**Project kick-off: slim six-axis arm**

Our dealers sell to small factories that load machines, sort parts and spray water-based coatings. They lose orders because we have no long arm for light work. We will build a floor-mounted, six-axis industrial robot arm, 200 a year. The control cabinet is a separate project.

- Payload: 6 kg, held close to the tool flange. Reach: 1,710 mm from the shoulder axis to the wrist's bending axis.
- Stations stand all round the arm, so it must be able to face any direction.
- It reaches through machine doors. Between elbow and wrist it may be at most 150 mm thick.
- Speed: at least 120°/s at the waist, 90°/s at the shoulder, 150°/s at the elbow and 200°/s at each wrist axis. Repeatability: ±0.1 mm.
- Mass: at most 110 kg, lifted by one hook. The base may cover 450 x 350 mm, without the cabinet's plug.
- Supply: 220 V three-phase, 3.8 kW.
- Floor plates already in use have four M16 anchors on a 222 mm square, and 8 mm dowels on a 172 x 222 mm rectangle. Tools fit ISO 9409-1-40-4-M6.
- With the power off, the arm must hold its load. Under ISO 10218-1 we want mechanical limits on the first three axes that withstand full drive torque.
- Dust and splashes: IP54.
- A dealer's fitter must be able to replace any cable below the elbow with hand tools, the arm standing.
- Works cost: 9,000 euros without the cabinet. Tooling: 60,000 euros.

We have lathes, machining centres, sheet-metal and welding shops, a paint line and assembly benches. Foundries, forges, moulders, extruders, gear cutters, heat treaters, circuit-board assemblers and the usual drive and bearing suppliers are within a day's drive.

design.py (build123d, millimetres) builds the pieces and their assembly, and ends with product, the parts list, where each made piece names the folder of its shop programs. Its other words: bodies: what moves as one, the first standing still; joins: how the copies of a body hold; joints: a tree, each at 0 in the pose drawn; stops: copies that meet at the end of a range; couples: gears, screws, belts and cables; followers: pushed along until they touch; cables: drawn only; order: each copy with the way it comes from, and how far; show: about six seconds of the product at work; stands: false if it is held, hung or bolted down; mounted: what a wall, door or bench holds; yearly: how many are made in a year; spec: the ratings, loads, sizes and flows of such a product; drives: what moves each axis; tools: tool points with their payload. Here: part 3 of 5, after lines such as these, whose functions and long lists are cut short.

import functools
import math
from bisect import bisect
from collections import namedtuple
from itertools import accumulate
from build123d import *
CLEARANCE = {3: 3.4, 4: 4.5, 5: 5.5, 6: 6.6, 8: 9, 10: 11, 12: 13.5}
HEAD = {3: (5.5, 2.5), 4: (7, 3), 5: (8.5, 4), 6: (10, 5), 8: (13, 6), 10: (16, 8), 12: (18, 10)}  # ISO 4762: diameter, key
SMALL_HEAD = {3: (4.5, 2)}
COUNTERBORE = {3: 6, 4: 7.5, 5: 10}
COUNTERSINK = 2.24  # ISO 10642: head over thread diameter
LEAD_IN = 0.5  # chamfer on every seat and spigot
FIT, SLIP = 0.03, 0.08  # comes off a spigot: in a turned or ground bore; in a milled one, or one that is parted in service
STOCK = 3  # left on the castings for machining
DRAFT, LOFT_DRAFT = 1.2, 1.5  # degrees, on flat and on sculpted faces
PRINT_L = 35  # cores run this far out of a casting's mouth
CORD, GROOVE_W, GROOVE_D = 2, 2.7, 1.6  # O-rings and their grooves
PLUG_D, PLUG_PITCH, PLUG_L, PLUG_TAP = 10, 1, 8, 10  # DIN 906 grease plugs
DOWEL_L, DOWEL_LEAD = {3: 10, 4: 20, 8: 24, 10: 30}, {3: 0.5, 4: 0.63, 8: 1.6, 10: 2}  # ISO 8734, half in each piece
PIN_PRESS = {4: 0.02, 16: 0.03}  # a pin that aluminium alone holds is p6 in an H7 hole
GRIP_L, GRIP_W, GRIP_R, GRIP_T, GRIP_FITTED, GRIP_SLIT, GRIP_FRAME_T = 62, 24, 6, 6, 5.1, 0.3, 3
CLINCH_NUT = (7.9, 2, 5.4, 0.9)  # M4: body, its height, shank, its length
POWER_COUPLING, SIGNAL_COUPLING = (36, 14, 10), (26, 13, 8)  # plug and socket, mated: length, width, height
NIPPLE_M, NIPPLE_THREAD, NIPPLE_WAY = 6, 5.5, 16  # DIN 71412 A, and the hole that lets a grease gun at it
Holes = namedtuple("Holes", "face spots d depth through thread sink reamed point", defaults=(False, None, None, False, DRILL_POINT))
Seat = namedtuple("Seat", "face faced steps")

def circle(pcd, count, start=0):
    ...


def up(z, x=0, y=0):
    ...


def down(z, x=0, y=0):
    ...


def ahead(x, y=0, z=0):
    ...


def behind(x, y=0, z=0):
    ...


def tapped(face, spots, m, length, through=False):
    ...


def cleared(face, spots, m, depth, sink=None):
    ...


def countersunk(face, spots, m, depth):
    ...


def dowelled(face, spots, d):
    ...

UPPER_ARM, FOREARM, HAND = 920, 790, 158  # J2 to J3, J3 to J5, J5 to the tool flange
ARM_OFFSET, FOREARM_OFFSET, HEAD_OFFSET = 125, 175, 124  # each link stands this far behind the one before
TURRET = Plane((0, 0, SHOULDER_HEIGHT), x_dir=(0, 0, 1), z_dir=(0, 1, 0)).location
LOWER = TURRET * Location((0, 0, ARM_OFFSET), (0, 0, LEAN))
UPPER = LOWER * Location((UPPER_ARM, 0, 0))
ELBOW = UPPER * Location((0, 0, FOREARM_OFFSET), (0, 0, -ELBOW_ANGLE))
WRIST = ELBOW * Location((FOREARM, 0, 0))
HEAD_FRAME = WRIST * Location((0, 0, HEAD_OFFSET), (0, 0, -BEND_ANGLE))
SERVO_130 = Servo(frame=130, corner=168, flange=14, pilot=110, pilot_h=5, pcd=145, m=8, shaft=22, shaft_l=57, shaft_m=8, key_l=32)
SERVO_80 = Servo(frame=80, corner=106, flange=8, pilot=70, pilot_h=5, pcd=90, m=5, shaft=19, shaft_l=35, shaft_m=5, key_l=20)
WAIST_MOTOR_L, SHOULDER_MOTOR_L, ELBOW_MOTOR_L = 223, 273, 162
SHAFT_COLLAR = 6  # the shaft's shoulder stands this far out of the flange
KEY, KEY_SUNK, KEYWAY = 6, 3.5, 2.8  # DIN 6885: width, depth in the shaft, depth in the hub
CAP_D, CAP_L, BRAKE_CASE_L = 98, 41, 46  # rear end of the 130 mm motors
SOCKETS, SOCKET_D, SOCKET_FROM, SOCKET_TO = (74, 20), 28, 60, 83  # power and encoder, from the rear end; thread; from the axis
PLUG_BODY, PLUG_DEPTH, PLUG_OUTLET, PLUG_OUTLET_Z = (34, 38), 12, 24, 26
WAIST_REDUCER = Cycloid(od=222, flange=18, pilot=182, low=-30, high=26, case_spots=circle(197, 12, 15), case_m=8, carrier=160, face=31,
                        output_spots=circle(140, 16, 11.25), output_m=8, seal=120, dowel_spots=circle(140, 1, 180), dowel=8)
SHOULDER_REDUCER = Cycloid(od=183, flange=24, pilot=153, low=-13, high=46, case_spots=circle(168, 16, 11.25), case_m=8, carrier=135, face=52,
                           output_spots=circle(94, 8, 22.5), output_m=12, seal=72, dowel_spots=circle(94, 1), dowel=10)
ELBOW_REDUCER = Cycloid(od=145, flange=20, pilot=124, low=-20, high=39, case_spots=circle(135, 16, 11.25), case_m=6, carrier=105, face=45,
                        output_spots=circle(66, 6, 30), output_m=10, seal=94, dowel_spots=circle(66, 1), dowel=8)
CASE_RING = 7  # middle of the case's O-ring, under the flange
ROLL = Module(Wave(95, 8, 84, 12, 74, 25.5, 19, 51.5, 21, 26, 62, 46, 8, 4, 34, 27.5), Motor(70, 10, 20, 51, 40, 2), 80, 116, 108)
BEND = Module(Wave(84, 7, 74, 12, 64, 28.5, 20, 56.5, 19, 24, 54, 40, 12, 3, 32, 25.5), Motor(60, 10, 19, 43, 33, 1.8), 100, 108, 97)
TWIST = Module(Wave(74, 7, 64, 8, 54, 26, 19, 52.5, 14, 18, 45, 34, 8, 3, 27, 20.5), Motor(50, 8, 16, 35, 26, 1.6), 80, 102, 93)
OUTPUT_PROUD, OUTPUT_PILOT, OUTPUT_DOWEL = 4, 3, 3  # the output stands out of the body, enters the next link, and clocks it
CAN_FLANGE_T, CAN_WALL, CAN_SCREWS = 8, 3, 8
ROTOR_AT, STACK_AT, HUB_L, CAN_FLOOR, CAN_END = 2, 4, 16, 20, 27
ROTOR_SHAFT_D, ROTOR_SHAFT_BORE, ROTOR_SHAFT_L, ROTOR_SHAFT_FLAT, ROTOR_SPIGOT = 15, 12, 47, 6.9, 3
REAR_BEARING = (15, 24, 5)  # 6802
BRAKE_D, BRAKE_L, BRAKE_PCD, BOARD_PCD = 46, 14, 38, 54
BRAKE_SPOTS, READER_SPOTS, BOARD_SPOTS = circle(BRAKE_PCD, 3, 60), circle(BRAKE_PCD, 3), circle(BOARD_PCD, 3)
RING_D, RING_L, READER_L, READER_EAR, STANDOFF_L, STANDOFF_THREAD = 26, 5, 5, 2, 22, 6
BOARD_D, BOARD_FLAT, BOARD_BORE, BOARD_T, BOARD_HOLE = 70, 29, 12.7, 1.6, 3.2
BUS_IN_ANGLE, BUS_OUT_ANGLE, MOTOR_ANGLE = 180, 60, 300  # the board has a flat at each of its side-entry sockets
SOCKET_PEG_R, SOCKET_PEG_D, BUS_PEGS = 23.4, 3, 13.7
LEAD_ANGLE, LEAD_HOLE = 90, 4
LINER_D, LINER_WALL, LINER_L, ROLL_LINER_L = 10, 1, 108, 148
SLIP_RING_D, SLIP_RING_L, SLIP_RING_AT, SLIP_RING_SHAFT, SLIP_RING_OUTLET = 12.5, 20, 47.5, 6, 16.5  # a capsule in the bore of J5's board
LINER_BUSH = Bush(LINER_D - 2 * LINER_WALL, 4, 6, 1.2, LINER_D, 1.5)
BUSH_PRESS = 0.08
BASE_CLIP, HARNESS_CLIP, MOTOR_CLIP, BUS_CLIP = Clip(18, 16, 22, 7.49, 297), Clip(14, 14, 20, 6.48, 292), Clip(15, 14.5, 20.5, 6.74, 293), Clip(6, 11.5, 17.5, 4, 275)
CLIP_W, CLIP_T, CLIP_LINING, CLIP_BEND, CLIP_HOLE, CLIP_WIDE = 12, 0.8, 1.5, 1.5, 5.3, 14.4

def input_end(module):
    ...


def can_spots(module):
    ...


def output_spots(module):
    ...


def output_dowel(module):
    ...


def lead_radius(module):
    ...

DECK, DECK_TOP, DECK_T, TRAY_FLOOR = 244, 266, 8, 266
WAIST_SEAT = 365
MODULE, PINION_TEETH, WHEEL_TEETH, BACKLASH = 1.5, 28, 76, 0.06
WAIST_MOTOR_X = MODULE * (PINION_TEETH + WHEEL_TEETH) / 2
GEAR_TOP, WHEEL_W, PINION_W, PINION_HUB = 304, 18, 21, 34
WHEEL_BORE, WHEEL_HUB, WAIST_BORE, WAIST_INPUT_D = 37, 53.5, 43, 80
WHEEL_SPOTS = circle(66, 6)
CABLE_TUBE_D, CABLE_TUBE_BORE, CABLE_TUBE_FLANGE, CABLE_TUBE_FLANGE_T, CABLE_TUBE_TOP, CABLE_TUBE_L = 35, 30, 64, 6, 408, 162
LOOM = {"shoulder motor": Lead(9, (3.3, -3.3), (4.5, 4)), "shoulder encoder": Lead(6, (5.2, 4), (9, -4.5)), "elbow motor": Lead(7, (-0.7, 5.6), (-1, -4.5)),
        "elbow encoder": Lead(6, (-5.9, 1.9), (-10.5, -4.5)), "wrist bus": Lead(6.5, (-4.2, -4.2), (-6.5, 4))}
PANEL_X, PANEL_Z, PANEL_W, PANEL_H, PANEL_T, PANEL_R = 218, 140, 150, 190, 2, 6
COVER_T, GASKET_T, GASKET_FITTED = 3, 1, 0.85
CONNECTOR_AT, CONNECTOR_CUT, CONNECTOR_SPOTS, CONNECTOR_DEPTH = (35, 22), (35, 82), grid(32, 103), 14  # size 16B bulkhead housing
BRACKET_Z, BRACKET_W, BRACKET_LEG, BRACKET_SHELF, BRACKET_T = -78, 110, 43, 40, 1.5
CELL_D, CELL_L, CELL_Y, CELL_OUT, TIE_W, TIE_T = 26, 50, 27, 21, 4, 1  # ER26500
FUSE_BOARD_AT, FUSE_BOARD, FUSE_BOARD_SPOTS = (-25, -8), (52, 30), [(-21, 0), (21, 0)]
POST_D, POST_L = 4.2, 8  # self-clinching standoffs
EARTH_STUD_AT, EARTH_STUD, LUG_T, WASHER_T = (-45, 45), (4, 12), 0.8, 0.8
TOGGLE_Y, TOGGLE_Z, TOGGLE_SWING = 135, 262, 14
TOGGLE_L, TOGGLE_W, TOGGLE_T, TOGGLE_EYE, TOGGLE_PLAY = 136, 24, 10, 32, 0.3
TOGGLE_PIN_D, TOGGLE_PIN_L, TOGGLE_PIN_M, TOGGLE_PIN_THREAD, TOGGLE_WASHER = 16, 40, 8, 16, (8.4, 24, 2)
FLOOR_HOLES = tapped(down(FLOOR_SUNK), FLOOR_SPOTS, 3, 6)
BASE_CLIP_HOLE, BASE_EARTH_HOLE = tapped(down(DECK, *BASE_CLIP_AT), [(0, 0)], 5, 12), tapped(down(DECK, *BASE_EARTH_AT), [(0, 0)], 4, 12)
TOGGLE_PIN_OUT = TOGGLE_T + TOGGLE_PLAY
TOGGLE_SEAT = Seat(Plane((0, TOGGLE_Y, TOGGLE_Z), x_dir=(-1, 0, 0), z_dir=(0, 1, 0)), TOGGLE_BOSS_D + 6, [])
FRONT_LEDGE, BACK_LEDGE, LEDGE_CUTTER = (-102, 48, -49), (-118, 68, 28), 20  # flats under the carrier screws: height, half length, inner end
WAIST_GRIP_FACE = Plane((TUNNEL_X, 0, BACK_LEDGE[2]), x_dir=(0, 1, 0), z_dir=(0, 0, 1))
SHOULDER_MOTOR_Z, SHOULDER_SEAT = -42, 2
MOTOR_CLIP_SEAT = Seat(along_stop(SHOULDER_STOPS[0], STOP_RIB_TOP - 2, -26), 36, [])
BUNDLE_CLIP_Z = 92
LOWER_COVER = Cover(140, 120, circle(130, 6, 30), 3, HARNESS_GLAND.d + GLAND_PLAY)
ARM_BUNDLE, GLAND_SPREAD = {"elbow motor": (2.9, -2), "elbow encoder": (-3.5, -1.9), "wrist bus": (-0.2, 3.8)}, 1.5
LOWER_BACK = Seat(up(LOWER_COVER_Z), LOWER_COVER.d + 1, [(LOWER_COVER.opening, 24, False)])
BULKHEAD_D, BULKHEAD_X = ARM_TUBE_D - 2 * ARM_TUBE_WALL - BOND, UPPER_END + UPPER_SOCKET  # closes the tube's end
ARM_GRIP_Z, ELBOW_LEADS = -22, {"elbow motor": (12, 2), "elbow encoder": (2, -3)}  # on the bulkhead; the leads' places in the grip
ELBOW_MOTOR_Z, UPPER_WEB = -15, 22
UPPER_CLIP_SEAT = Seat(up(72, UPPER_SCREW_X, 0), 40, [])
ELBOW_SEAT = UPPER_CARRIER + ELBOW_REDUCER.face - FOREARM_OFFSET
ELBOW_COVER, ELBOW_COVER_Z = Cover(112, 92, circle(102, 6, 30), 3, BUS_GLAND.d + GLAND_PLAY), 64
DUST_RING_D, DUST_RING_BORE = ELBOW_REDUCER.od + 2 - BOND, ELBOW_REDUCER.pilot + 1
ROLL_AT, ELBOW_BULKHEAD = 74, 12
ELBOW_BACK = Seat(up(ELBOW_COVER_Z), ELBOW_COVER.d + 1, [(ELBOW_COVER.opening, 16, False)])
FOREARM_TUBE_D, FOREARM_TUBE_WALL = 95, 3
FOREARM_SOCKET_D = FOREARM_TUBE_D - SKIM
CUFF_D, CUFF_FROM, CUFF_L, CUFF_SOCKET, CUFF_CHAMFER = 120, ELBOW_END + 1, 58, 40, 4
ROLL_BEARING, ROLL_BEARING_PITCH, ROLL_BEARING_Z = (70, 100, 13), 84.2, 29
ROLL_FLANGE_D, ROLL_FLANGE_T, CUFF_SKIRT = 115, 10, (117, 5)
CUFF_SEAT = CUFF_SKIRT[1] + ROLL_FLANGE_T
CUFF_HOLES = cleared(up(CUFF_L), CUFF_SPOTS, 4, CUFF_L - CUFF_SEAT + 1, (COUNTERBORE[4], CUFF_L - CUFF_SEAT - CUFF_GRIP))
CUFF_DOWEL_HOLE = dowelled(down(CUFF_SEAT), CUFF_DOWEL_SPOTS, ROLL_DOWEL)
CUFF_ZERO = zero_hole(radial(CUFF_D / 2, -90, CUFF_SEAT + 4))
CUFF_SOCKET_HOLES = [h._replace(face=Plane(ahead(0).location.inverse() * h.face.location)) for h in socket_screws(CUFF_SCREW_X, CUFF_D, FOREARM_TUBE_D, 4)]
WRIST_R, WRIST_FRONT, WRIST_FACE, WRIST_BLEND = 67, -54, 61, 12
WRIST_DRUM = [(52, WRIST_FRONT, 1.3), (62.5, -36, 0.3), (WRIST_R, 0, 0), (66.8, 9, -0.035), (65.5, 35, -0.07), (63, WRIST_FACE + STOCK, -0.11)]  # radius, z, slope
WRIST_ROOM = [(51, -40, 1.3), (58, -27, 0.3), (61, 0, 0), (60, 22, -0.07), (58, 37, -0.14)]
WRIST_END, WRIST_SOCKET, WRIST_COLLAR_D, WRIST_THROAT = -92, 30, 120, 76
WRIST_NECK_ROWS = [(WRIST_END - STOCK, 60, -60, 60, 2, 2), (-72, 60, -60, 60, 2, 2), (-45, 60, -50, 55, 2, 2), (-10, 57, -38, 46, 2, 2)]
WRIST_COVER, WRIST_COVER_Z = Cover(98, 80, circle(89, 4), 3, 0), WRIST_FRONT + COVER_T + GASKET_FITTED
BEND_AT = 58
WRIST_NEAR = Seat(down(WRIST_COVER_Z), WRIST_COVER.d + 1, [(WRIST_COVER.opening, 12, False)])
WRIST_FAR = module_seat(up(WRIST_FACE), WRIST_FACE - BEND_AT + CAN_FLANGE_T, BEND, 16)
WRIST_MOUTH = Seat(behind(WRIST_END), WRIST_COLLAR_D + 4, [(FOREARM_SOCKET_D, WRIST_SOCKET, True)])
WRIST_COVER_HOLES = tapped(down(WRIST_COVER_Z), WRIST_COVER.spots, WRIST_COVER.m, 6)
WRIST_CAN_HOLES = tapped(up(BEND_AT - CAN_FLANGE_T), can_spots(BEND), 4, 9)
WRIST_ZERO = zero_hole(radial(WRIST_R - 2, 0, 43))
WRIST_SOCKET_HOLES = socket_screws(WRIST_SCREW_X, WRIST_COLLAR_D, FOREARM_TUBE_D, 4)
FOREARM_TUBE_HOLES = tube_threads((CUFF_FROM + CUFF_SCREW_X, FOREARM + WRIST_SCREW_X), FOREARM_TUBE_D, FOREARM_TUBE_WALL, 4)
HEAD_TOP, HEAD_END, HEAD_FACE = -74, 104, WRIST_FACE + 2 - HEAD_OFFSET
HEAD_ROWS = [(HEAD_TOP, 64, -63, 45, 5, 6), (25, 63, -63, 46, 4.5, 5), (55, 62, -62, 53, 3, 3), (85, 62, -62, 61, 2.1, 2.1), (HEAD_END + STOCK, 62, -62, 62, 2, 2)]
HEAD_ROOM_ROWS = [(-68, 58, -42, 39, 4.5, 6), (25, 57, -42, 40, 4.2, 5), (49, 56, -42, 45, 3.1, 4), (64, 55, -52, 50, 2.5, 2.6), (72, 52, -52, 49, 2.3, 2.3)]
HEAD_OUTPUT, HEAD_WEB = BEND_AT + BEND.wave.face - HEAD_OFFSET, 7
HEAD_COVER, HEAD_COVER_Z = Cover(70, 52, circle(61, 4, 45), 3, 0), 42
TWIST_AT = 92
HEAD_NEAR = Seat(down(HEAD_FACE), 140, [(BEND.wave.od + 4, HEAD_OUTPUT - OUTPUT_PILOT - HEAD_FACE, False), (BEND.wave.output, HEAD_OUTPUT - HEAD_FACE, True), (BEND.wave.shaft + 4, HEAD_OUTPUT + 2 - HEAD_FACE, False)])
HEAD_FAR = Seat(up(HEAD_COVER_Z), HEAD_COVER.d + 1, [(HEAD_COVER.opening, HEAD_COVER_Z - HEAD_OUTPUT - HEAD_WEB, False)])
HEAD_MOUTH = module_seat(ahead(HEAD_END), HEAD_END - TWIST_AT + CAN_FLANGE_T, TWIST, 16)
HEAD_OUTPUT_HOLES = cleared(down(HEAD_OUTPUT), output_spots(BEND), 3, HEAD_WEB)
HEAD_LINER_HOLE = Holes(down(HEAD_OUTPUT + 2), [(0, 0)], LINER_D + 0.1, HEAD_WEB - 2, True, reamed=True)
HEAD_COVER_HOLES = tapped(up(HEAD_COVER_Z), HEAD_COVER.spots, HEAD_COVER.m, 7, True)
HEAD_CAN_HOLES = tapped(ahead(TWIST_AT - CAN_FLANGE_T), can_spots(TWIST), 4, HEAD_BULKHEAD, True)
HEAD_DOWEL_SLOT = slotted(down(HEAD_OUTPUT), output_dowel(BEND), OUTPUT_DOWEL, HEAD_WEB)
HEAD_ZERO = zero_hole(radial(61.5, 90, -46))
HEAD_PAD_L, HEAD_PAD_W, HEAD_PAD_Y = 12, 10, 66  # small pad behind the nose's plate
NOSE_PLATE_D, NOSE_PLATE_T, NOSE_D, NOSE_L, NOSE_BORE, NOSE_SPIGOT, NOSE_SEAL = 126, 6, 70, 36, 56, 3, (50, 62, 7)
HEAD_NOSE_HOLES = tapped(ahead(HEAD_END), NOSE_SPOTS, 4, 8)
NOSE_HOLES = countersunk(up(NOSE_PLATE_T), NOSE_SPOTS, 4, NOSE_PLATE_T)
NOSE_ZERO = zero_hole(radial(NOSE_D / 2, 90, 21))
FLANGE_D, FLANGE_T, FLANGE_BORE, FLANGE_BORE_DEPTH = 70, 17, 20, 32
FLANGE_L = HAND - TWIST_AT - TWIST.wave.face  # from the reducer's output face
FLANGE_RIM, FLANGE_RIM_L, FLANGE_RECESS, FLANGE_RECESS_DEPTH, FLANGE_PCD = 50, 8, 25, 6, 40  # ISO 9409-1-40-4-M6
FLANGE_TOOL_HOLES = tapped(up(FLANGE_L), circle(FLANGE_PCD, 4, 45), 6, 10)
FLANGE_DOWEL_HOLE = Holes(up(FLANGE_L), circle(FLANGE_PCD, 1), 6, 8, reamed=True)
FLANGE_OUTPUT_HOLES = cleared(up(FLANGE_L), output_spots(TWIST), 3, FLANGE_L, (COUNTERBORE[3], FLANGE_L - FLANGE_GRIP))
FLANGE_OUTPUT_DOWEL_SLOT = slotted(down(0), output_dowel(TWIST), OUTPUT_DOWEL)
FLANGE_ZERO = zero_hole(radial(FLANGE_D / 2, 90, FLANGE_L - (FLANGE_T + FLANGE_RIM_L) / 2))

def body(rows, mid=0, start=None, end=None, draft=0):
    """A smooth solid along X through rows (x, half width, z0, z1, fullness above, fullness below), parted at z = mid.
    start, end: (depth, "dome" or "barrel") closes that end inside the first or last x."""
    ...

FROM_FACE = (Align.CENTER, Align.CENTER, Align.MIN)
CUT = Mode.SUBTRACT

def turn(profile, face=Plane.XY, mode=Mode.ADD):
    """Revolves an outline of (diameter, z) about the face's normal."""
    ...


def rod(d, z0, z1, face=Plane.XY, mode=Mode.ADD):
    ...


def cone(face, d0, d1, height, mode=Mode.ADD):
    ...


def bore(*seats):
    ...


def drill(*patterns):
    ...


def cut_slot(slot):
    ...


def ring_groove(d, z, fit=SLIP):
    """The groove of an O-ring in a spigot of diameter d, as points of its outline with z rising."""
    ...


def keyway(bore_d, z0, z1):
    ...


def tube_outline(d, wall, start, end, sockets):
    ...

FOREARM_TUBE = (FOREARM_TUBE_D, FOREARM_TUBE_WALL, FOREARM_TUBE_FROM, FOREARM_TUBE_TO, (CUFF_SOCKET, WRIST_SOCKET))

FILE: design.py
def make_forearm_collar():
    with BuildPart() as collar:
        turn([(0, 0), (CUFF_D - 1, 0), (CUFF_D, 0.5), (CUFF_D, CUFF_L - CUFF_CHAMFER), (CUFF_D - 2 * CUFF_CHAMFER, CUFF_L), (0, CUFF_L)])
        bore(Seat(down(0), 0, [(*CUFF_SKIRT, False), (ROLL_FLANGE_D, CUFF_SEAT, True)]))
        bore(Seat(up(CUFF_L), 0, [(FOREARM_SOCKET_D, CUFF_SOCKET, True), (FOREARM_TUBE_D - 2 * FOREARM_TUBE_WALL, CUFF_L, False)]))
        drill(CUFF_HOLES, *CUFF_SOCKET_HOLES, CUFF_DOWEL_HOLE, CUFF_ZERO)
    return collar.part


def make_forearm_tube():
    with BuildPart() as tube:
        turn(tube_outline(*FOREARM_TUBE), ahead(0))
        drill(*FOREARM_TUBE_HOLES)
    return tube.part


# ---------------------------------------------------------------- wrist


def drum(rows):
    """A drum about z through (radius, z, slope), domed toward -z."""
    points = [row[:2] for row in rows]
    with BuildSketch(Plane.XZ, mode=Mode.PRIVATE) as half:
        with BuildLine():
            Spline(*points, tangents=[(slope, 1) for _, _, slope in rows])
            Polyline(points[-1], (0, points[-1][1]), (0, points[0][1]), points[0])
        make_face()
    return half.sketch


@functools.cache
def wrist_skin():
    with BuildPart() as skin:
        revolve(drum(WRIST_DRUM), Axis.Z)
        add(body(WRIST_NECK_ROWS))
        fillet(skin.edges(Select.NEW), WRIST_BLEND)
    return skin.part


@functools.cache
def wrist_room():
    throat = WRIST_FAR.steps[1][0] - 2 * STOCK
    with BuildPart() as room:
        revolve(drum(WRIST_ROOM), Axis.Z)
        cone(up(20), throat + 2, throat - 2, 56)
        cone(down(-20), WRIST_COVER.opening - 4, WRIST_COVER.opening - 8, 46)
        rod(WRIST_THROAT, WRIST_END, -30, ahead(0))
        rod(FOREARM_TUBE_D - 2 * STOCK, WRIST_END - PRINT_L, WRIST_END + WRIST_SOCKET - STOCK, ahead(0))
    return room.part


def make_wrist_housing():
    with BuildPart() as housing:
        add(wrist_skin())
        add(wrist_room(), mode=CUT)
        bore(WRIST_NEAR, WRIST_FAR, WRIST_MOUTH)
        drill(WRIST_COVER_HOLES, WRIST_CAN_HOLES, *WRIST_SOCKET_HOLES, WRIST_ZERO)
    return housing.part


@functools.cache
def head_skin():
    with BuildPart() as skin:
        add(body(HEAD_ROWS, start=(-HEAD_TOP, "barrel"), draft=LOFT_DRAFT))
        with BuildSketch(), Locations((HEAD_END - 1, HEAD_PAD_Y)):
            Rectangle(HEAD_PAD_L, HEAD_PAD_L, align=Align.MAX)
        extrude(amount=HEAD_PAD_W / 2, both=True, taper=10)
        cone(up(HEAD_FACE - 2 * STOCK), BEND.wave.od - 1, BEND.wave.od - 3, HEAD_NEAR.steps[0][1] + STOCK, CUT)
    return skin.part


@functools.cache
def head_room():
    with BuildPart() as room:
        add(body(HEAD_ROOM_ROWS, start=(68, "barrel")))
        cone(up(HEAD_OUTPUT - 4), HEAD_COVER.opening + 40, HEAD_COVER.opening - 1, HEAD_WEB + 6, CUT)
        cone(down(HEAD_COVER_Z + 4), HEAD_COVER.d + 14, HEAD_COVER.d, 10, CUT)
        rod(HEAD_MOUTH.steps[1][0] - 2 * STOCK, 60, HEAD_END + PRINT_L, ahead(0))
        cone(up(20), HEAD_COVER.opening - 4, HEAD_COVER.opening - 8, 50)
    return room.part


def make_wrist_head():
    with BuildPart() as head:
        add(head_skin())
        add(head_room(), mode=CUT)
        bore(HEAD_NEAR, HEAD_FAR, HEAD_MOUTH)
        drill(HEAD_OUTPUT_HOLES, HEAD_LINER_HOLE, HEAD_COVER_HOLES, HEAD_CAN_HOLES, HEAD_NOSE_HOLES, HEAD_ZERO)
        cut_slot(HEAD_DOWEL_SLOT)
    return head.part


NOSE_SPIGOT_BORE = TWIST.wave.od + 6


def make_nose():
    spigot, seal = TWIST.can_flange - SLIP, NOSE_L - NOSE_SEAL[2] - 1
    with BuildPart() as nose:
        turn([(NOSE_SPIGOT_BORE, -NOSE_SPIGOT), (spigot - 2 * LEAD_IN, -NOSE_SPIGOT), (spigot, LEAD_IN - NOSE_SPIGOT), (spigot, 0), (NOSE_PLATE_D, 0), (NOSE_PLATE_D, NOSE_PLATE_T - 1),
              (NOSE_PLATE_D - 2, NOSE_PLATE_T), (NOSE_D, NOSE_PLATE_T), (NOSE_D, NOSE_L - LEAD_IN), (NOSE_D - 2 * LEAD_IN, NOSE_L), (NOSE_SEAL[1] + 2 * LEAD_IN, NOSE_L),
              (NOSE_SEAL[1], NOSE_L - LEAD_IN), (NOSE_SEAL[1], seal), (NOSE_BORE, seal), (NOSE_BORE, 0), (NOSE_SPIGOT_BORE, 0)])
        drill(NOSE_HOLES, NOSE_ZERO)
    return nose.part


def make_tool_flange():
    """z = 0 on the reducer's output face."""
    stem, disc, rim = NOSE_SEAL[0], FLANGE_L - FLANGE_T, FLANGE_L - FLANGE_RIM_L
    with BuildPart() as flange:
        turn([(0, -OUTPUT_PILOT), (stem - 1.2, -OUTPUT_PILOT), (stem, 2 - OUTPUT_PILOT), (stem, disc), (FLANGE_D - 1, disc), (FLANGE_D, disc + 0.5), (FLANGE_D, rim - 0.5), (FLANGE_D - 1, rim),
              (FLANGE_RIM, rim), (FLANGE_RIM, FLANGE_L - LEAD_IN), (FLANGE_RIM - 2 * LEAD_IN, FLANGE_L), (0, FLANGE_L)])
        bore(Seat(down(-OUTPUT_PILOT), 0, [(TWIST.wave.output, OUTPUT_PILOT, True), (FLANGE_BORE, FLANGE_BORE_DEPTH, False)]))
        bore(Seat(up(FLANGE_L), 0, [(FLANGE_RECESS, FLANGE_RECESS_DEPTH, True)]))
        drill(FLANGE_OUTPUT_HOLES, FLANGE_TOOL_HOLES, FLANGE_DOWEL_HOLE, FLANGE_ZERO)
        cut_slot(FLANGE_OUTPUT_DOWEL_SLOT)
    return flange.part


# ---------------------------------------------------------------- wrist modules


def can_holes(module):
    end = input_end(module)
    lead = circle(2 * lead_radius(module), 1, -LEAD_ANGLE)
    return [tapped(up(0), circle(module.wave.pcd, module.wave.count), 3, CAN_FLANGE_T, True), cleared(up(0), can_spots(module), 4, CAN_FLANGE_T),
            tapped(down(end - CAN_END), BRAKE_SPOTS, 3, CAN_END - CAN_FLOOR, True), Holes(down(end - CAN_END), lead, LEAD_HOLE, CAN_END - CAN_FLOOR, True),
            tapped(down(end - CAN_END), BOARD_SPOTS, 3, CAN_END - CAN_FLOOR, module.motor.od > BOARD_PCD)]


def can_bores(module):
    """All from the front: reducer, stator, room for the windings, rear bearing, and its shoulder."""
    wave, motor, end = module.wave, module.motor, input_end(module)
    return Seat(up(0), 0, [(wave.body, wave.depth + 1, True), (motor.od + FIT, STACK_AT + motor.stack - end, True), (motor.od - 2 * motor.rim + 1, CAN_FLOOR - end, False),
                           (REAR_BEARING[1] + FIT, CAN_FLOOR + REAR_BEARING[2] - end, True), (REAR_BEARING[1] - 3, CAN_END - end, False)])


def can_outside(module):
    """From the rear end to the flange's face."""
    d, flange, rear = module.wave.body + 2 * CAN_WALL, module.can_flange - SLIP, input_end(module) - CAN_END
    return [(d - 2, rear), (d, rear + 1), (d, -CAN_FLANGE_T), (flange - 2 * LEAD_IN, -CAN_FLANGE_T), (flange, LEAD_IN - CAN_FLANGE_T), (flange, 0)]


def motor_can(module):
    outside = can_outside(module)
    with BuildPart() as can:
        turn([(0, outside[0][1]), *outside, (0, 0)])
        bore(can_bores(module))
        drill(*can_holes(module))
    return can.part


def rotor_shaft_holes(module):
    return cleared(down(-HUB_L), circle(module.wave.input_pcd, 6), 3, HUB_L)


def rotor_shaft_outside(module):
    """From the rear end to the collar that the rotor stops on; z = 0 on the reducer's input end."""
    journal, hub = ROTOR_SHAFT_D - 0.02, module.motor.bore - FIT
    return [(journal - 2 * 0.3, -ROTOR_SHAFT_L), (journal, 0.3 - ROTOR_SHAFT_L), (journal, -HUB_L), (hub - 2 * 0.3, -HUB_L), (hub, 0.3 - HUB_L), (hub, -ROTOR_AT), (hub + 3, -ROTOR_AT), (hub + 3, 0)]


def rotor_shaft(module):
    spigot = module.wave.bore - FIT
    with BuildPart() as shaft:
        turn([(ROTOR_SHAFT_BORE, -ROTOR_SHAFT_L), *rotor_shaft_outside(module), (spigot, 0), (spigot, ROTOR_SPIGOT - 0.3), (spigot - 2 * 0.3, ROTOR_SPIGOT), (ROTOR_SHAFT_BORE, ROTOR_SPIGOT)])
        with Locations((ROTOR_SHAFT_FLAT, 0, -CAN_END)):  # flat for the brake's hub
            Box(2, ROTOR_SHAFT_D, ROTOR_SHAFT_L, align=(Align.MIN, Align.CENTER, Align.MAX), mode=CUT)
        drill(rotor_shaft_holes(module))
    return shaft.part


def make_roll_can():
    return motor_can(ROLL)


def make_bend_can():
    return motor_can(BEND)


def make_twist_can():
    return motor_can(TWIST)


def make_roll_shaft():
    return rotor_shaft(ROLL)


def make_bend_shaft():
    return rotor_shaft(BEND)


def make_twist_shaft():
    return rotor_shaft(TWIST)


def liner(length):
    with BuildPart() as pipe:
        Cylinder(LINER_D / 2, length, align=FROM_FACE)
        Hole(LINER_D / 2 - LINER_WALL)
    return pipe.part


def make_roll_liner():
    return liner(ROLL_LINER_L)


def make_cable_liner():
    return liner(LINER_L)


def make_driver_board():
    with BuildPart() as board:
        with BuildSketch():
            Circle(BOARD_D / 2)
            Circle(BOARD_BORE / 2, mode=CUT)
            with Locations(*BOARD_SPOTS):
                Circle(BOARD_HOLE / 2, mode=CUT)
            with PolarLocations(BOARD_FLAT, 3, BUS_OUT_ANGLE):
                Rectangle(BOARD_D, BOARD_D, align=(Align.MIN, Align.CENTER), mode=CUT)
            for angle, pegs in ((BUS_IN_ANGLE, 2), (BUS_OUT_ANGLE, 2), (MOTOR_ANGLE, 1)):
                with PolarLocations(SOCKET_PEG_R, 1, angle), GridLocations(0, BUS_PEGS, 1, pegs):
                    Circle(SOCKET_PEG_D / 2, mode=CUT)
        extrude(amount=BOARD_T)
    return board.part


# ---------------------------------------------------------------- covers


def cover_holes(cover):
    return countersunk(up(COVER_T), cover.spots, cover.m, COVER_T)


def round_cover(cover):
    with BuildPart() as plate:
        Cylinder(cover.d / 2, COVER_T, align=FROM_FACE)
        if cover.hole:
            Hole(cover.hole / 2)
        drill(cover_holes(cover))
    return plate.part


def cover_gasket(cover):
    with BuildPart() as gasket:
        with BuildSketch():
            Circle(cover.d / 2)
            Circle(cover.opening / 2, mode=CUT)
            with Locations(*cover.spots):
                Circle(CLEARANCE[cover.m] / 2, mode=CUT)
        extrude(amount=GASKET_T)
    return gasket.part


def make_shoulder_cover():
    return round_cover(LOWER_COVER)


def make_elbow_cover():
    return round_cover(ELBOW_COVER)


def make_wrist_cover():
    return round_cover(WRIST_COVER)


def make_head_cover():
    return round_cover(HEAD_COVER)


def make_dust_ring():
    with BuildPart() as ring:
        Cylinder(DUST_RING_D / 2, COVER_T, align=FROM_FACE)
        Hole(DUST_RING_BORE / 2)
    return ring.part


def make_shoulder_gasket():
    return cover_gasket(LOWER_COVER)


def make_elbow_gasket():
    return cover_gasket(ELBOW_COVER)


def make_wrist_gasket():
    return cover_gasket(WRIST_COVER)


def make_head_gasket():
    return cover_gasket(HEAD_COVER)


# ---------------------------------------------------------------- bought parts

COUNTERSUNK_KEY = {3: 2, 4: 2.5, 6: 4}
HEXAGON_HEAD = {5: (8, 3.5)}  # ISO 4017: across flats, height


def hexagon(across, face, depth, mode=Mode.ADD):
    with BuildSketch(face, mode=Mode.PRIVATE) as outline:
        RegularPolygon(across / 2, 6, major_radius=False)
    extrude(outline.sketch, amount=depth, mode=mode)


def tube(outside, inside, z0, z1, mode=Mode.ADD):
    turn([(inside, z0), (outside, z0), (outside, z1), (inside, z1)], mode=mode)


def pins(spots, d, z0, z1, mode=CUT):
    with Locations(*[(*spot, z0) for spot in spots]):
        Cylinder(d / 2, z1 - z0, align=FROM_FACE, mode=mode)


@functools.cache
def screw(standard, m, length):
    tip = [(0, -length), (0.78 * m, -length), (m, 0.11 * m - length)]
    with BuildPart() as bolt:
        if standard in ("ISO4762", "small head"):
            head, key = (HEAD if standard == "ISO4762" else SMALL_HEAD)[m]
            turn(tip + [(m, 0), (head, 0), (head, 0.9 * m), (head - 0.2 * m, m), (0, m)])
            hexagon(key, up(m), -0.55 * m, CUT)
        elif standard == "ISO4017":
            turn(tip + [(m, 0), (0, 0)])
            hexagon(HEXAGON_HEAD[m][0], up(0), HEXAGON_HEAD[m][1])
        else:
            turn(tip + [(m, (1 - COUNTERSINK) * m / 2), (COUNTERSINK * m, 0), (0, 0)])
            hexagon(COUNTERSUNK_KEY[m], up(0), -0.44 * m, CUT)
    return bolt.part


@functools.cache
def sleeve(inside, outside, width):
    with BuildPart() as part:
        tube(outside, inside, 0, width)
    return part.part


@functools.cache
def dowel(d, press):
    length, lead = DOWEL_L[d], DOWEL_LEAD[d]
    with BuildPart() as pin:
        turn([(0, 0), (d - 2 * lead * math.tan(math.radians(15)), 0), (d + press, lead), (d + press, length), (0, length)])
        fillet(pin.edges().sort_by(Axis.Z)[-1], 0.08 * d)
    return pin.part


def make_toggle_pin():
    """z = 0 on its threaded, outer end."""
    with BuildPart() as pin:
        rod(TOGGLE_PIN_D + PIN_PRESS[TOGGLE_PIN_D], -TOGGLE_PIN_L, 0)
        chamfer(pin.edges().filter_by(GeomType.CIRCLE), 0.8)
        rod(TOGGLE_PIN_M, -TOGGLE_PIN_THREAD, 0, mode=CUT)
    return pin.part


def make_grease_nipple():
    with BuildPart() as nipple:
        turn([(0, -NIPPLE_THREAD), (NIPPLE_M - 1.2, -NIPPLE_THREAD), (NIPPLE_M, 0.6 - NIPPLE_THREAD), (NIPPLE_M, 3), (4.9, 4.4), (4.9, 5.8), (6.5, 6.8), (6.5, 7.9), (3.2, 10.5), (0, 10.5)])
        hexagon(7, up(0).rotated((0, 0, 30)), 3)
        rod(2.5, -NIPPLE_THREAD, 3, mode=CUT)
        rod(2, 10, 10.5, mode=CUT)
        with Locations((0, 0, 9.6)):  # the ball that closes it
            Sphere(0.9)
    return nipple.part


def make_clinch_nut():
    body_d, height, shank, length = CLINCH_NUT
    with BuildPart() as nut:
        turn([(4, -length), (shank, -length), (shank, 0), (body_d, 0), (body_d, height), (4, height)])
    return nut.part


def slip_ring():
    """Stator and rotor; z = 0 on the stator's front, and the rotor's shaft points down."""
    shaft = LINER_BUSH.bore + BUSH_PRESS
    with BuildPart() as capsule:
        rod(SLIP_RING_D, 0, SLIP_RING_L)
        chamfer(capsule.edges().filter_by(GeomType.CIRCLE), LEAD_IN)
        rod(shaft + 0.1, 0, SLIP_RING_L - 6, mode=CUT)
    with BuildPart() as spindle:
        rod(shaft, -SLIP_RING_SHAFT, SLIP_RING_L - 6.1)
    return capsule.part, spindle.part


@functools.cache
def coupling(length, width, height):
    """A plug latched in its socket, along x."""
    with BuildPart() as pair:
        with Locations((-length / 6, 0, 0)):
            Box(2 * length / 3, width, height)
        Box(length, width - 1.5, height - 1.5)
        with Locations((length / 6, 0, height / 2)):
            Box(length / 3, 4, 3)
    return pair.part


def make_bus_coupling():
    """Two narrow couplings that dovetail side by side, and pass a gland's hole one after the other."""
    with BuildPart() as twin:
        with GridLocations(0, SIGNAL_COUPLING[1], 1, 2):
            add(coupling(*SIGNAL_COUPLING))
    return twin.part


def crossed_roller_rings():
    (inside, outside, width), pitch, roller = ROLL_BEARING, ROLL_BEARING_PITCH, 3.5
    track = lambda d: [(d, 0), (d, width / 2 - roller), (d + 2 * roller, width / 2), (d, width / 2 + roller), (d, width)]
    with BuildPart() as inner:
        turn([*track(pitch - 0.5), (inside + 1.2, width), (inside, width - 0.6), (inside, 0.6), (inside + 1.2, 0)])
    with BuildPart() as outer:
        turn([*track(pitch + 0.5), (outside - 1.2, width), (outside, width - 0.6), (outside, 0.6), (outside - 1.2, 0)])
        tube(outside, outside - 1.2, width / 2 - 1, width / 2 + 1, CUT)  # grease groove
    return inner.part, outer.part


def make_lock_nut():
    with BuildPart() as nut:
        hexagon(7, up(0), 3.2)
        cone(up(3.2), 6.6, 5.6, 1.8)
        Hole(2)
    return nut.part


def make_standoff():
    with BuildPart() as standoff:
        hexagon(5.5, up(0), STANDOFF_L)
        rod(3, -STANDOFF_THREAD, 0)
        rod(3, STANDOFF_L - STANDOFF_THREAD, STANDOFF_L, mode=CUT)
    return standoff.part


def make_grease_plug():
    with BuildPart() as plug:
        turn([(0, -PLUG_L), (PLUG_D - 1.4, -PLUG_L), (PLUG_D, 0.7 - PLUG_L), (PLUG_D, 0), (0, 0)])
        hexagon(5, up(0), -4, CUT)
    return plug.part


def make_earth_stud():
    with BuildPart() as stud:
        rod(EARTH_STUD[0], 0, EARTH_STUD[1])
        chamfer(stud.edges().sort_by(Axis.Z)[-1], 0.45)
    return stud.part


@functools.cache
def o_ring(inside):
    with BuildPart() as ring:
        Torus((inside + CORD) / 2, CORD / 2)
    return ring.part


@functools.cache
def parallel_key(length):
    with BuildPart() as key:
        with BuildSketch():
            SlotOverall(length, KEY)
        extrude(amount=KEY)
        chamfer(key.edges().filter_by(Axis.Z, reverse=True), 0.3)
    return key.part


@functools.cache
def bearing_rings(inside, outside, width):
    land = 0.16 * (outside - inside)
    with BuildPart() as outer:
        turn([(outside - 2 * land, 0), (outside, 0), (outside, width), (outside - 2 * land, width), (outside - 2 * land, width - 0.3),
              (inside + 2 * land + 0.2, width - 0.3), (inside + 2 * land + 0.2, 0.3), (outside - 2 * land, 0.3)])
    return sleeve(inside, inside + 2 * land, width), outer.part


def shaft_seal(d, outside, width):
    room = outside - d
    ring = [(0.93, 0), (1, 0.1), (1, 0.9), (0.93, 1), (0.76, 1), (0.72, 0.95), (0.72, 0.28)]
    lip = [(0.3, 0.28), (0.25, 0.42), (0.3, 0.56), (0.3, 0.76), (0.36, 0.8), (0.36, 0.88), (0.3, 0.95), (0.23, 0.95), (0, 0.72), (0.205, 0.28), (0.22, 0)]
    with BuildPart() as seal:
        turn([(d + a * room, b * width) for a, b in ring] + [(d + 2 * a * width, b * width) for a, b in lip])
    return seal.part


def gland(g, places):
    dome = round(0.63 * g.height)
    with BuildPart() as part:
        turn([(0, -g.thread), (g.d - 1.4, -g.thread), (g.d, 0.7 - g.thread), (g.d, dome), (g.across - 0.6, dome), (g.across - 1, 0.84 * g.height), (0.65 * g.across, g.height), (0, g.height)])
        hexagon(g.across, up(0), g.hexagon)
        hexagon(g.across, up(g.hexagon + 1), dome - g.hexagon - 0.8)
        for name, place in places.items():
            pins([place], LOOM[name].d + 0.1, -g.thread, g.height)
    return part.part


def gland_nut(g):
    with BuildPart() as nut:
        hexagon(g.nut_across, up(0), g.nut_t)
        Hole(g.d / 2)
    return nut.part


def clip_height(clip):
    return clip.d / 2 + CLIP_LINING + CLIP_T


def clip_band(clip):
    loop, bend, upper = clip_height(clip) - CLIP_T / 2, CLIP_BEND + CLIP_T / 2, 1.5 * CLIP_T + 0.2
    fall = math.asin((clip_height(clip) - upper - bend) / (loop + bend))
    knee = (loop + bend) * math.cos(fall)
    with BuildPart() as band:
        with BuildLine(Plane.XZ) as path:
            Line((clip.end, CLIP_T / 2), (0, CLIP_T / 2))
            CenterArc((0, clip_height(clip)), loop, -90, -270 - math.degrees(fall))
            CenterArc((knee, upper + bend), bend, 180 - math.degrees(fall), 90 + math.degrees(fall))
            Line((knee, upper), (clip.end, upper))
        with BuildSketch(behind(clip.end, 0, CLIP_T / 2)):
            Rectangle(CLIP_W, CLIP_T)
        sweep(path=path.line)
        pins([(clip.screw, 0)], CLIP_HOLE, -1, 4)
        fillet(band.edges().filter_by(Axis.Z).group_by(Axis.X)[-1], 0.4 * CLIP_W)
    return band.part

def clip_lining(clip):
    with BuildPart() as lining:
        with BuildSketch(Plane.YZ) as channel:  # it grips the band's edges
            with Locations((0, (CLIP_T + CLIP_LINING - 0.8) / 2)):
                Rectangle(CLIP_WIDE, CLIP_T + CLIP_LINING + 0.8)
            with Locations((0, CLIP_T / 2)):
                Rectangle(CLIP_W + 0.1, CLIP_T + 0.1, mode=CUT)
            with Locations((0, -0.5)):
                Rectangle(CLIP_W - 4, 1.2, mode=CUT)
        extrude(amount=clip.run)
        revolve(channel.sketch, axis=Axis((0, 0, clip_height(clip)), (0, 1, 0)), revolution_arc=clip.arc)
        split(bisect_by=Plane.XY)
    return lining.part


def make_heavy_connector():
    """Bulkhead housing size 16B with its insert and two latches; z = 0 on the panel."""
    with BuildPart() as housing:
        with BuildSketch():
            RectangleRounded(43, 113, 4)
            with Locations(*CONNECTOR_SPOTS):
                Circle(CLEARANCE[4] / 2, mode=CUT)
        extrude(amount=4)
        with BuildSketch():
            RectangleRounded(43, 93, 4)
        extrude(amount=29)
        with BuildSketch(up(29)):
            RectangleRounded(35, 84, 2)
            RectangleRounded(28, 76, 1, mode=CUT)
        extrude(amount=-12, mode=CUT)
        with BuildSketch(up(29)), GridLocations(6.5, 7, 4, 10):
            Circle(1.6)
        extrude(amount=-8, mode=CUT)
        with BuildSketch():
            RectangleRounded(CONNECTOR_CUT[0] - 1, CONNECTOR_CUT[1] - 2, 3)
        extrude(amount=-CONNECTOR_DEPTH)
        with BuildSketch(Plane.YZ.offset(21.5), Plane.YZ.offset(-23.5)), Locations((-30, 20), (30, 20)):
            SlotOverall(30, 11)
        extrude(amount=2)
    return housing.part


def make_cell():
    with BuildPart() as cell:
        Cylinder(CELL_D / 2, CELL_L)
        fillet(cell.edges().filter_by(GeomType.CIRCLE), 1.5)
    return cell.part


def make_cable_tie():
    """Round a cell on the z axis, and under the shelf that it lies on."""
    with BuildPart() as tie:
        with BuildSketch():
            for grow, mode in ((TIE_T, Mode.ADD), (0, CUT)):
                Circle(CELL_D / 2 + grow, mode=mode)
                if mode is Mode.ADD:
                    Rectangle(CELL_D + 2 * grow, CELL_D / 2 + BRACKET_T + grow, align=(Align.CENTER, Align.MAX))
            Rectangle(CELL_D, CELL_D / 2 + BRACKET_T, align=(Align.CENTER, Align.MAX), mode=CUT)
        extrude(amount=TIE_W / 2, both=True)
        with Locations((0, CELL_D / 2 + 2.3, 0)):
            Box(6, 4, TIE_W + 2)
    return tie.part


def make_earth_lug():
    with BuildPart() as lug:
        tube(8, 4.3, 0, LUG_T)
        with Locations((0, 9, 0)):
            Box(4, 11, LUG_T, align=FROM_FACE)
        with Locations((0, 12, 0)):
            Box(4.5, 7, 4, align=FROM_FACE)
    return lug.part


SHAFT_ROOM = 30


def servo_front(servo):
    """Flange and spigot; z = 0 on the flange's face, the shaft points up, the sockets look along y."""
    with BuildSketch(mode=Mode.PRIVATE) as flange:
        Rectangle(servo.frame, servo.frame)
        Circle(servo.corner / 2, mode=Mode.INTERSECT)
        with Locations(*circle(servo.pcd, 4, 45)):
            Circle(CLEARANCE[servo.m] / 2, mode=CUT)
    extrude(flange.sketch, amount=-servo.flange)
    pilot = servo.pilot - FIT
    turn([(0, 0), (pilot, 0), (pilot, servo.pilot_h - LEAD_IN), (pilot - 2 * LEAD_IN, servo.pilot_h), (0, servo.pilot_h)])


def servo_section(side, notch):
    """A square with its corners cut back for the screws."""
    with BuildSketch(mode=Mode.PRIVATE) as outline:
        Rectangle(side, 2 * notch)
        Rectangle(2 * notch, side)
        chamfer(outline.vertices(), side / 50)
    return outline.sketch


def large_servo(length):
    servo, brake = SERVO_130, CAP_L + BRAKE_CASE_L - length
    with BuildPart() as motor:
        servo_front(servo)
        extrude(up(-servo.flange) * servo_section(servo.frame - 2, 42), amount=CAP_L - length + servo.flange, dir=(0, 0, 1))
        with BuildSketch(up(-servo.flange - 14)), PolarLocations(servo.frame / 2 - 1, 4), Locations(*[(0, y) for y in (-32, -23, 23, 32)]):  # cooling grooves
            Rectangle(8, 4.5)
        extrude(amount=brake + servo.flange + 14, mode=CUT)
        with Locations((0, 1 - servo.frame / 2, brake / 2 - 22)):  # rating plate
            Box(36, 2, -brake - 60, mode=CUT)
        with BuildSketch(up(brake - 1)):  # seam of the brake's case
            Rectangle(servo.frame, servo.frame)
            add(servo_section(servo.frame - 5, 40.5), mode=CUT)
        extrude(amount=-2, mode=CUT)
        turn([(0, CAP_L - length), (CAP_D + 6, CAP_L - length), (CAP_D, 3 - length), (CAP_D - 6, -length), (0, -length)])
        pins(circle(CAP_D + 2, 4), 13, 3 - length, CAP_L - length, Mode.ADD)
        with Locations((0, 48, SOCKETS[1] - length)):
            Box(44, 44, 38)
        for back in SOCKETS:
            rod(SOCKET_D, SOCKET_FROM, SOCKET_TO, socket_face(length, back))
        rod(servo.shaft + 4, -SHAFT_ROOM - 0.5, servo.pilot_h, mode=CUT)
    return motor.part


def socket_face(length, back):
    return Plane((0, 0, back - length), x_dir=(0, 0, 1), z_dir=(0, 1, 0))


def make_motor_plug():
    """An angled plug; its coupling nut starts at z = 0, and the cable leaves along x."""
    d, height = PLUG_BODY
    with BuildPart() as plug:
        turn([(0, 0), (d, 0), (d, 14), (d - 4, 15), (d - 4, height - 3), (d - 10, height), (0, height)])
        rod(18, 0, PLUG_OUTLET, ahead(0, 0, PLUG_OUTLET_Z))
        rod(SOCKET_D, 0, PLUG_DEPTH, mode=CUT)
    return plug.part


def make_elbow_motor():
    servo, cap = SERVO_80, 26 - ELBOW_MOTOR_L
    with BuildPart() as motor:
        servo_front(servo)
        extrude(up(-servo.flange) * servo_section(servo.frame - 1, 26), amount=cap + servo.flange, dir=(0, 0, 1))
        for z in (-24, cap + 36):  # seams of the end shields
            with BuildSketch(up(z)):
                Rectangle(servo.frame, servo.frame)
                add(servo_section(servo.frame - 3, 25), mode=CUT)
            extrude(amount=-1.5, mode=CUT)
        with BuildSketch(up(cap)) as rear:
            Rectangle(76, 54)
            chamfer(rear.vertices(), 8)
            with Locations((0, 33)):
                Rectangle(40, 26)
        extrude(amount=-ELBOW_MOTOR_L - cap)
        with Locations((0, 42, cap + 22)):  # the power plug
            Box(26, 12, 24)
        rod(servo.shaft + 4, -SHAFT_ROOM - 0.5, servo.pilot_h, mode=CUT)
    return motor.part


def key_place(servo):
    return Plane((servo.shaft / 2 - KEY_SUNK, 0, servo.shaft_l - 3 - servo.key_l / 2), x_dir=(0, 0, 1), z_dir=(1, 0, 0)).location


@functools.cache
def servo_shaft(servo):
    d = servo.shaft - 0.02
    with BuildPart() as shaft:
        turn([(0, -SHAFT_ROOM), (servo.shaft + 3.6, -SHAFT_ROOM), (servo.shaft + 3.6, SHAFT_COLLAR), (d, SHAFT_COLLAR), (d, servo.shaft_l - LEAD_IN), (d - 2 * LEAD_IN, servo.shaft_l), (0, servo.shaft_l)])
        with BuildSketch(Plane(key_place(servo))):
            SlotOverall(servo.key_l, KEY)
        extrude(amount=KEY, mode=CUT)
        rod(servo.shaft_m, servo.shaft_l - 2.5 * servo.shaft_m, servo.shaft_l, mode=CUT)
    return shaft.part


def cycloid_case(r):
    pilot = r.pilot - FIT
    with BuildPart() as case:
        turn([(r.carrier + 1, r.low), (pilot - 2, r.low), (pilot, r.low + 1), *ring_groove(r.pilot, -CASE_RING, FIT), (pilot, 0), (r.od, 0), (r.od, r.flange),
              (r.pilot, r.flange), (r.pilot, r.high - 1), (r.pilot - 2, r.high), (r.carrier + 1, r.high)])
        pins(r.case_spots, CLEARANCE[r.case_m], 0, r.flange)
    return case.part


def cycloid_carrier(r, bores):
    """bores: the way through the middle, as points of the outline from the face down."""
    d = r.carrier - FIT
    with BuildPart() as carrier:
        turn([(d, r.low), (d, r.face - LEAD_IN), (d - 2 * LEAD_IN, r.face), *bores])
        tube(r.seal + GROOVE_W, r.seal - GROOVE_W, r.face - GROOVE_D, r.face, CUT)
        pins(r.output_spots, r.output_m, r.face - 2 * r.output_m, r.face)
        drill(dowelled(up(r.face), r.dowel_spots, r.dowel))
    return carrier.part


WAIST_INPUT_END, WAIST_INPUT_TOP, WAIST_INPUT_NECK = GEAR_TOP - WAIST_SEAT, -4, 62


def make_waist_carrier():
    r = WAIST_REDUCER
    with BuildPart() as carrier:
        add(cycloid_carrier(r, [(WAIST_BORE, r.face), (WAIST_BORE, WAIST_INPUT_TOP + 0.5), (WAIST_INPUT_NECK + 1, WAIST_INPUT_TOP + 0.5), (WAIST_INPUT_NECK + 1, r.low)]))
        pins(circle(90, 2, 90), 16, r.low, r.face)  # the grease rises through the bearings of the cranks
    return carrier.part


def make_waist_input():
    with BuildPart() as gear:
        tube(WAIST_INPUT_NECK, WAIST_BORE, WAIST_INPUT_END, WAIST_INPUT_TOP)
        tube(WAIST_INPUT_D, WAIST_BORE, WAIST_INPUT_END, WAIST_INPUT_END + 16)
        pins(WHEEL_SPOTS, 6, WAIST_INPUT_END, WAIST_INPUT_END + 14)
    return gear.part


# An input gear, in its motor's coordinates: a keyed sleeve on the shaft and a toothed shank, drilled for the retaining screw.
InputGear = namedtuple("InputGear", "sleeve shank length seat")
SHOULDER_GEAR, ELBOW_GEAR = InputGear(36, 24, 93, 71), InputGear(30, 18, 76, 50)


def input_gear(gear, servo):
    end = servo.shaft_l + 1
    with BuildPart() as part:
        turn([(0, SHAFT_COLLAR), (gear.sleeve, SHAFT_COLLAR), (gear.sleeve, end + 3), (gear.shank, end + 3), (gear.shank, gear.length), (0, gear.length)])
        rod(servo.shaft, SHAFT_COLLAR, end, mode=CUT)
        keyway(servo.shaft, SHAFT_COLLAR, end)
        rod(CLEARANCE[servo.shaft_m], end, gear.seat, mode=CUT)
        rod(HEAD[servo.shaft_m][0] + 1, gear.seat, gear.length, mode=CUT)
    return part.part


def make_shoulder_carrier():
    r, gear = SHOULDER_REDUCER, SHOULDER_GEAR
    step = SHOULDER_MOTOR_Z + SERVO_130.shaft_l + 5 - SHOULDER_SEAT
    return cycloid_carrier(r, [(gear.shank + 1, r.face), (gear.shank + 1, step), (gear.sleeve + 1, step), (gear.sleeve + 1, r.low)])


def make_elbow_carrier():
    r = ELBOW_REDUCER
    return cycloid_carrier(r, [(ELBOW_GEAR.shank + 1, r.face), (ELBOW_GEAR.shank + 1, r.low)])


def wave_housing(w):
    top, d = w.face - OUTPUT_PROUD, w.body - FIT
    with BuildPart() as case:
        turn([(w.shaft + 0.9, -w.depth), (d - 1.6, -w.depth), (d, 0.8 - w.depth), (d, 0), (w.od, 0), (w.od, w.flange), (w.body, w.flange), (w.body, top - 0.8), (w.body - 1.6, top),
              (w.output + 0.9, top), (w.output + 0.9, 2), (w.shaft + 0.9, 2)])
        pins(circle(w.pcd, w.count), 3.5, 0, w.flange)
    return case.part


def wave_output(module):
    w = module.wave
    with BuildPart() as disc:
        turn([(w.shaft + 0.9, 2.3), (w.output - FIT, 2.3), (w.output - FIT, w.face - LEAD_IN), (w.output - FIT - 2 * LEAD_IN, w.face), (w.shaft + 5, w.face), (w.shaft + 5, w.face - 1), (w.shaft + 0.9, w.face - 1)])
        pins(output_spots(module), w.output_m, w.face - 2 * w.output_m, w.face)
        drill(dowelled(up(w.face), output_dowel(module), OUTPUT_DOWEL))
    return disc.part


def wave_input(module):
    w, end = module.wave, input_end(module)
    with BuildPart() as shaft:
        turn([(w.bore, end), (w.input, end), (w.input, -w.depth - 0.4), (w.shaft, -w.depth - 0.4), (w.shaft, w.face + 0.5), (w.shaft - 1, w.face + 1), (w.bore, w.face + 1)])
        pins(circle(w.input_pcd, 6), 3, end, end + 5)
    return shaft.part


def stator(m):
    """z = 0 on the front of the lamination stack."""
    coil, outer, inner = (m.length - m.stack) / 2, m.od - 2 * m.rim, m.gap + 2.6
    with BuildPart() as part:
        turn([(m.gap, 0), (inner, 0), (inner, coil - 1), (inner + 2, coil), (outer - 2, coil), (outer, coil - 1), (outer, 0), (m.od, 0), (m.od, -m.stack), (outer, -m.stack),
              (outer, 1 - m.stack - coil), (outer - 2, -m.stack - coil), (inner + 2, -m.stack - coil), (inner, 1 - m.stack - coil), (inner, -m.stack), (m.gap, -m.stack)])
        with Locations((0, 0, coil), (0, 0, -m.stack - coil)), PolarLocations((outer + inner) / 4, 18):  # between the coils
            Box(m.od / 5, 0.9, coil * 1.5, mode=CUT)
    return part.part


def rotor(m):
    with BuildPart() as part:
        tube(m.gap - 1.2, m.bore, -m.stack - 4, 0)
        with Locations((0, 0, -m.stack / 2 - 2)), PolarLocations(m.gap / 2 - 0.6, 20):  # between the magnets
            Box(4, 0.5, m.stack + 4, mode=CUT)
    return part.part


def make_brake():
    """z = 0 on the face that bears on the can."""
    with BuildPart() as brake:
        tube(BRAKE_D, 22, -BRAKE_L, 0)
        rod(33, -4.5, -1.5, mode=CUT)
        pins(BRAKE_SPOTS, CLEARANCE[3], -BRAKE_L, 0)
        pins(READER_SPOTS, 3, -BRAKE_L, 6 - BRAKE_L)
        pins(circle(2 * lead_radius(TWIST) + 2, 1, LEAD_ANGLE), LEAD_HOLE + 6, -BRAKE_L, 0)
    return brake.part


def make_brake_disc():
    with BuildPart() as disc:
        turn([(0, -9), (21, -9), (21, -4), (32, -4), (32, -2), (21, -2), (21, -0.5), (0, -0.5)])
        with BuildSketch():
            Circle(ROTOR_SHAFT_D / 2)
            split(bisect_by=Plane.YZ.offset(ROTOR_SHAFT_FLAT + 0.02), keep=Keep.BOTTOM)
        extrude(amount=-BRAKE_L, mode=CUT)
    return disc.part


def make_encoder_ring():
    with BuildPart() as ring:
        tube(RING_D, ROTOR_SHAFT_D, 2 - RING_L, 0)
        tube(ROTOR_SHAFT_D + 5, ROTOR_SHAFT_D, -RING_L, 0)
    return ring.part


def make_encoder_reader():
    """z = 0 on the back of the brake."""
    with BuildPart() as reader:
        tube(BRAKE_D, RING_D + 1, -READER_L, 0)
        with PolarLocations(BRAKE_D / 2, 3, 60):  # clears the brake's screws
            Box(BRAKE_D - BRAKE_PCD + 7, 7, 2 * READER_L, mode=CUT)
        pins(READER_SPOTS, COUNTERBORE[3], -READER_L, -READER_EAR)
        pins(READER_SPOTS, CLEARANCE[3], -READER_L, 0)
    return reader.part


# ---------------------------------------------------------------- where things stand

ORIGIN = Location()
FLIP = Rot(180, 0, 0)
WAIST_DRIVE = Pos(0, 0, WAIST_SEAT)
WAIST_MOTOR = Location((WAIST_MOTOR_X, 0, DECK), (0, 0, 90))
WAIST_WHEEL = Pos(0, 0, GEAR_TOP - WHEEL_W)
WHEEL_PHASE = 180 / WHEEL_TEETH  # a gap faces the pinion's tooth
CABLE_TUBE = Pos(0, 0, CABLE_TUBE_TOP)
PANEL = ahead(PANEL_X + GASKET_FITTED, 0, PANEL_Z).location
BRACKET = PANEL * Pos(0, BRACKET_Z) * Rot(0, 180, 0)
POSTS = PANEL * Pos(*FUSE_BOARD_AT, PANEL_T) * Rot(0, 180, 0)
FUSES = POSTS * Pos(0, 0, POST_L)
LOWER_CLIP = BASE_CLIP_HOLE.face.location * Pos(-BASE_CLIP.screw, 0)
EARTH_POINTS = [PANEL * Pos(*EARTH_STUD_AT) * Rot(0, 180, 90), BASE_EARTH_HOLE.face.location]  # on bare metal, with a serrated washer under each lug
EARTH_LUGS = [place * Pos(0, 0, WASHER_T) for place in EARTH_POINTS]
TOGGLE = TOGGLE_SEAT.face.location * Location((0, 0, TOGGLE_PLAY / 2), (0, 0, -TOGGLE_SWING))
TOGGLE_PIN = TOGGLE_SEAT.face.location * Pos(0, 0, TOGGLE_PIN_OUT)
FLOOR = FLOOR_HOLES.face.location
CELLS = [BRACKET * Location((y, BRACKET_T + CELL_D / 2, CELL_OUT), (0, 90, 0)) for y in (-CELL_Y, CELL_Y)]
SHOULDER_DRIVE = TURRET * Pos(0, 0, SHOULDER_SEAT)
SHOULDER_MOTOR = TURRET * Pos(0, 0, SHOULDER_MOTOR_Z)
ELBOW_DRIVE = ELBOW * Pos(0, 0, ELBOW_SEAT) * FLIP
ELBOW_CARRIER = UPPER * Pos(0, 0, ELBOW_SEAT + FOREARM_OFFSET) * FLIP
ELBOW_MOTOR = UPPER * Pos(0, 0, ELBOW_MOTOR_Z)
CUFF = ELBOW * ahead(CUFF_FROM).location
NOSE = HEAD_FRAME * ahead(HEAD_END).location
TOOL_FLANGE = HEAD_FRAME * ahead(HAND - FLANGE_L).location
MODULES = {"Roll": (ROLL, ELBOW * ahead(ROLL_AT).location), "Bend": (BEND, WRIST * up(BEND_AT).location), "Twist": (TWIST, HEAD_FRAME * ahead(TWIST_AT).location)}
COVERS = {"Shoulder": (LOWER_COVER, LOWER * LOWER_BACK.face.location), "Elbow": (ELBOW_COVER, ELBOW * ELBOW_BACK.face.location),
          "Wrist": (WRIST_COVER, WRIST * WRIST_NEAR.face.location), "Head": (HEAD_COVER, HEAD_FRAME * HEAD_FAR.face.location)}
TURRET_CLIP = TURRET * Plane((BACK_LEDGE[0], 0, BUNDLE_CLIP_Z), x_dir=(0, 1, 0), z_dir=(1, 0, 0)).location
UPPER_CLIP = UPPER * UPPER_CLIP_SEAT.face.location * Location((0, BUS_CLIP.screw, 0), (0, 0, -90))
CLIP_GRIP = 2 * CLIP_T + 0.2
RIB_CLIP = TURRET * MOTOR_CLIP_SEAT.face.location * Location((0, MOTOR_CLIP.screw / 2, 0), (0, 0, -90))
BULKHEAD = UPPER * ahead(BULKHEAD_X - COVER_T).location
GRIPS = [TURRET * WAIST_GRIP_FACE.location, BULKHEAD * Pos(0, ARM_GRIP_Z, COVER_T)]
GRIP_PADS, GRIP_FRAMES = ([place * Pos(0, 0, z) for place in GRIPS] for z in ((GRIP_FITTED - GRIP_T) / 2, GRIP_FITTED))
GLAND_PLACES = {name: (-GLAND_SPREAD * upward, GLAND_SPREAD * across) for name, (across, upward) in ARM_BUNDLE.items()}
# Where the cables are parted: J2's two in the side box, and the three that go on up the arm behind the shoulder cover.
COUPLINGS_IN = 50  # up the arm from the shoulder's axis
COUPLINGS = {"shoulder motor": Location((92, 76, 217), (180, 0, 0)), "shoulder encoder": Location((92, 81, 248), (90, 0, 0)),
             "elbow motor": LOWER * Pos(COUPLINGS_IN, 2.4, 15), "elbow encoder": LOWER * Pos(COUPLINGS_IN, -6, 1), "wrist bus": LOWER * Pos(COUPLINGS_IN, 2.6, -12)}
POWER_COUPLINGS = [COUPLINGS[f"{joint} motor"] for joint in ("shoulder", "elbow")]
SIGNAL_COUPLINGS = [COUPLINGS[f"{joint} encoder"] for joint in ("shoulder", "elbow")]


def module_at(name, behind_input=None):
    """A module's frame, or a place so far behind its reducer's input end."""
    module, place = MODULES[name]
    return place if behind_input is None else place * Pos(0, 0, input_end(module) - behind_input)


def cover_at(name):
    return COVERS[name][1] * Pos(0, 0, GASKET_FITTED)


def gasket_at(name):
    return COVERS[name][1] * Pos(0, 0, (GASKET_FITTED - GASKET_T) / 2)


def plug_places(motor, length, turns):
    return [motor * socket_face(length, back).location * Location((0, 0, SOCKET_TO - PLUG_DEPTH), (0, 0, angle)) for back, angle in zip(SOCKETS, turns)]


PLUGS = plug_places(WAIST_MOTOR, WAIST_MOTOR_L, (90, 90)) + plug_places(SHOULDER_MOTOR, SHOULDER_MOTOR_L, (0, -50))


def on(place, spots, z=0):
    return [place * Pos(*spot, z) for spot in spots]


def over(place, *patterns):
    """Where the screws of these holes bear: on the face, or on the floor of a counterbore."""
    return [place * h.face.location * Pos(*spot, -(h.sink[1] or 0) if h.sink else 0) for h in patterns for spot in h.spots]


def under(place, *patterns):
    """The same, for screws that come from the holes' other end."""
    return [place * h.face.location * Pos(*spot, -h.depth) * FLIP for h in patterns for spot in h.spots]


def motor_screws(place, servo):
    return on(place * down(-servo.flange).location, circle(servo.pcd, 4, 45))


def lifted(places, by):
    return [place * Pos(0, 0, by) for place in places]
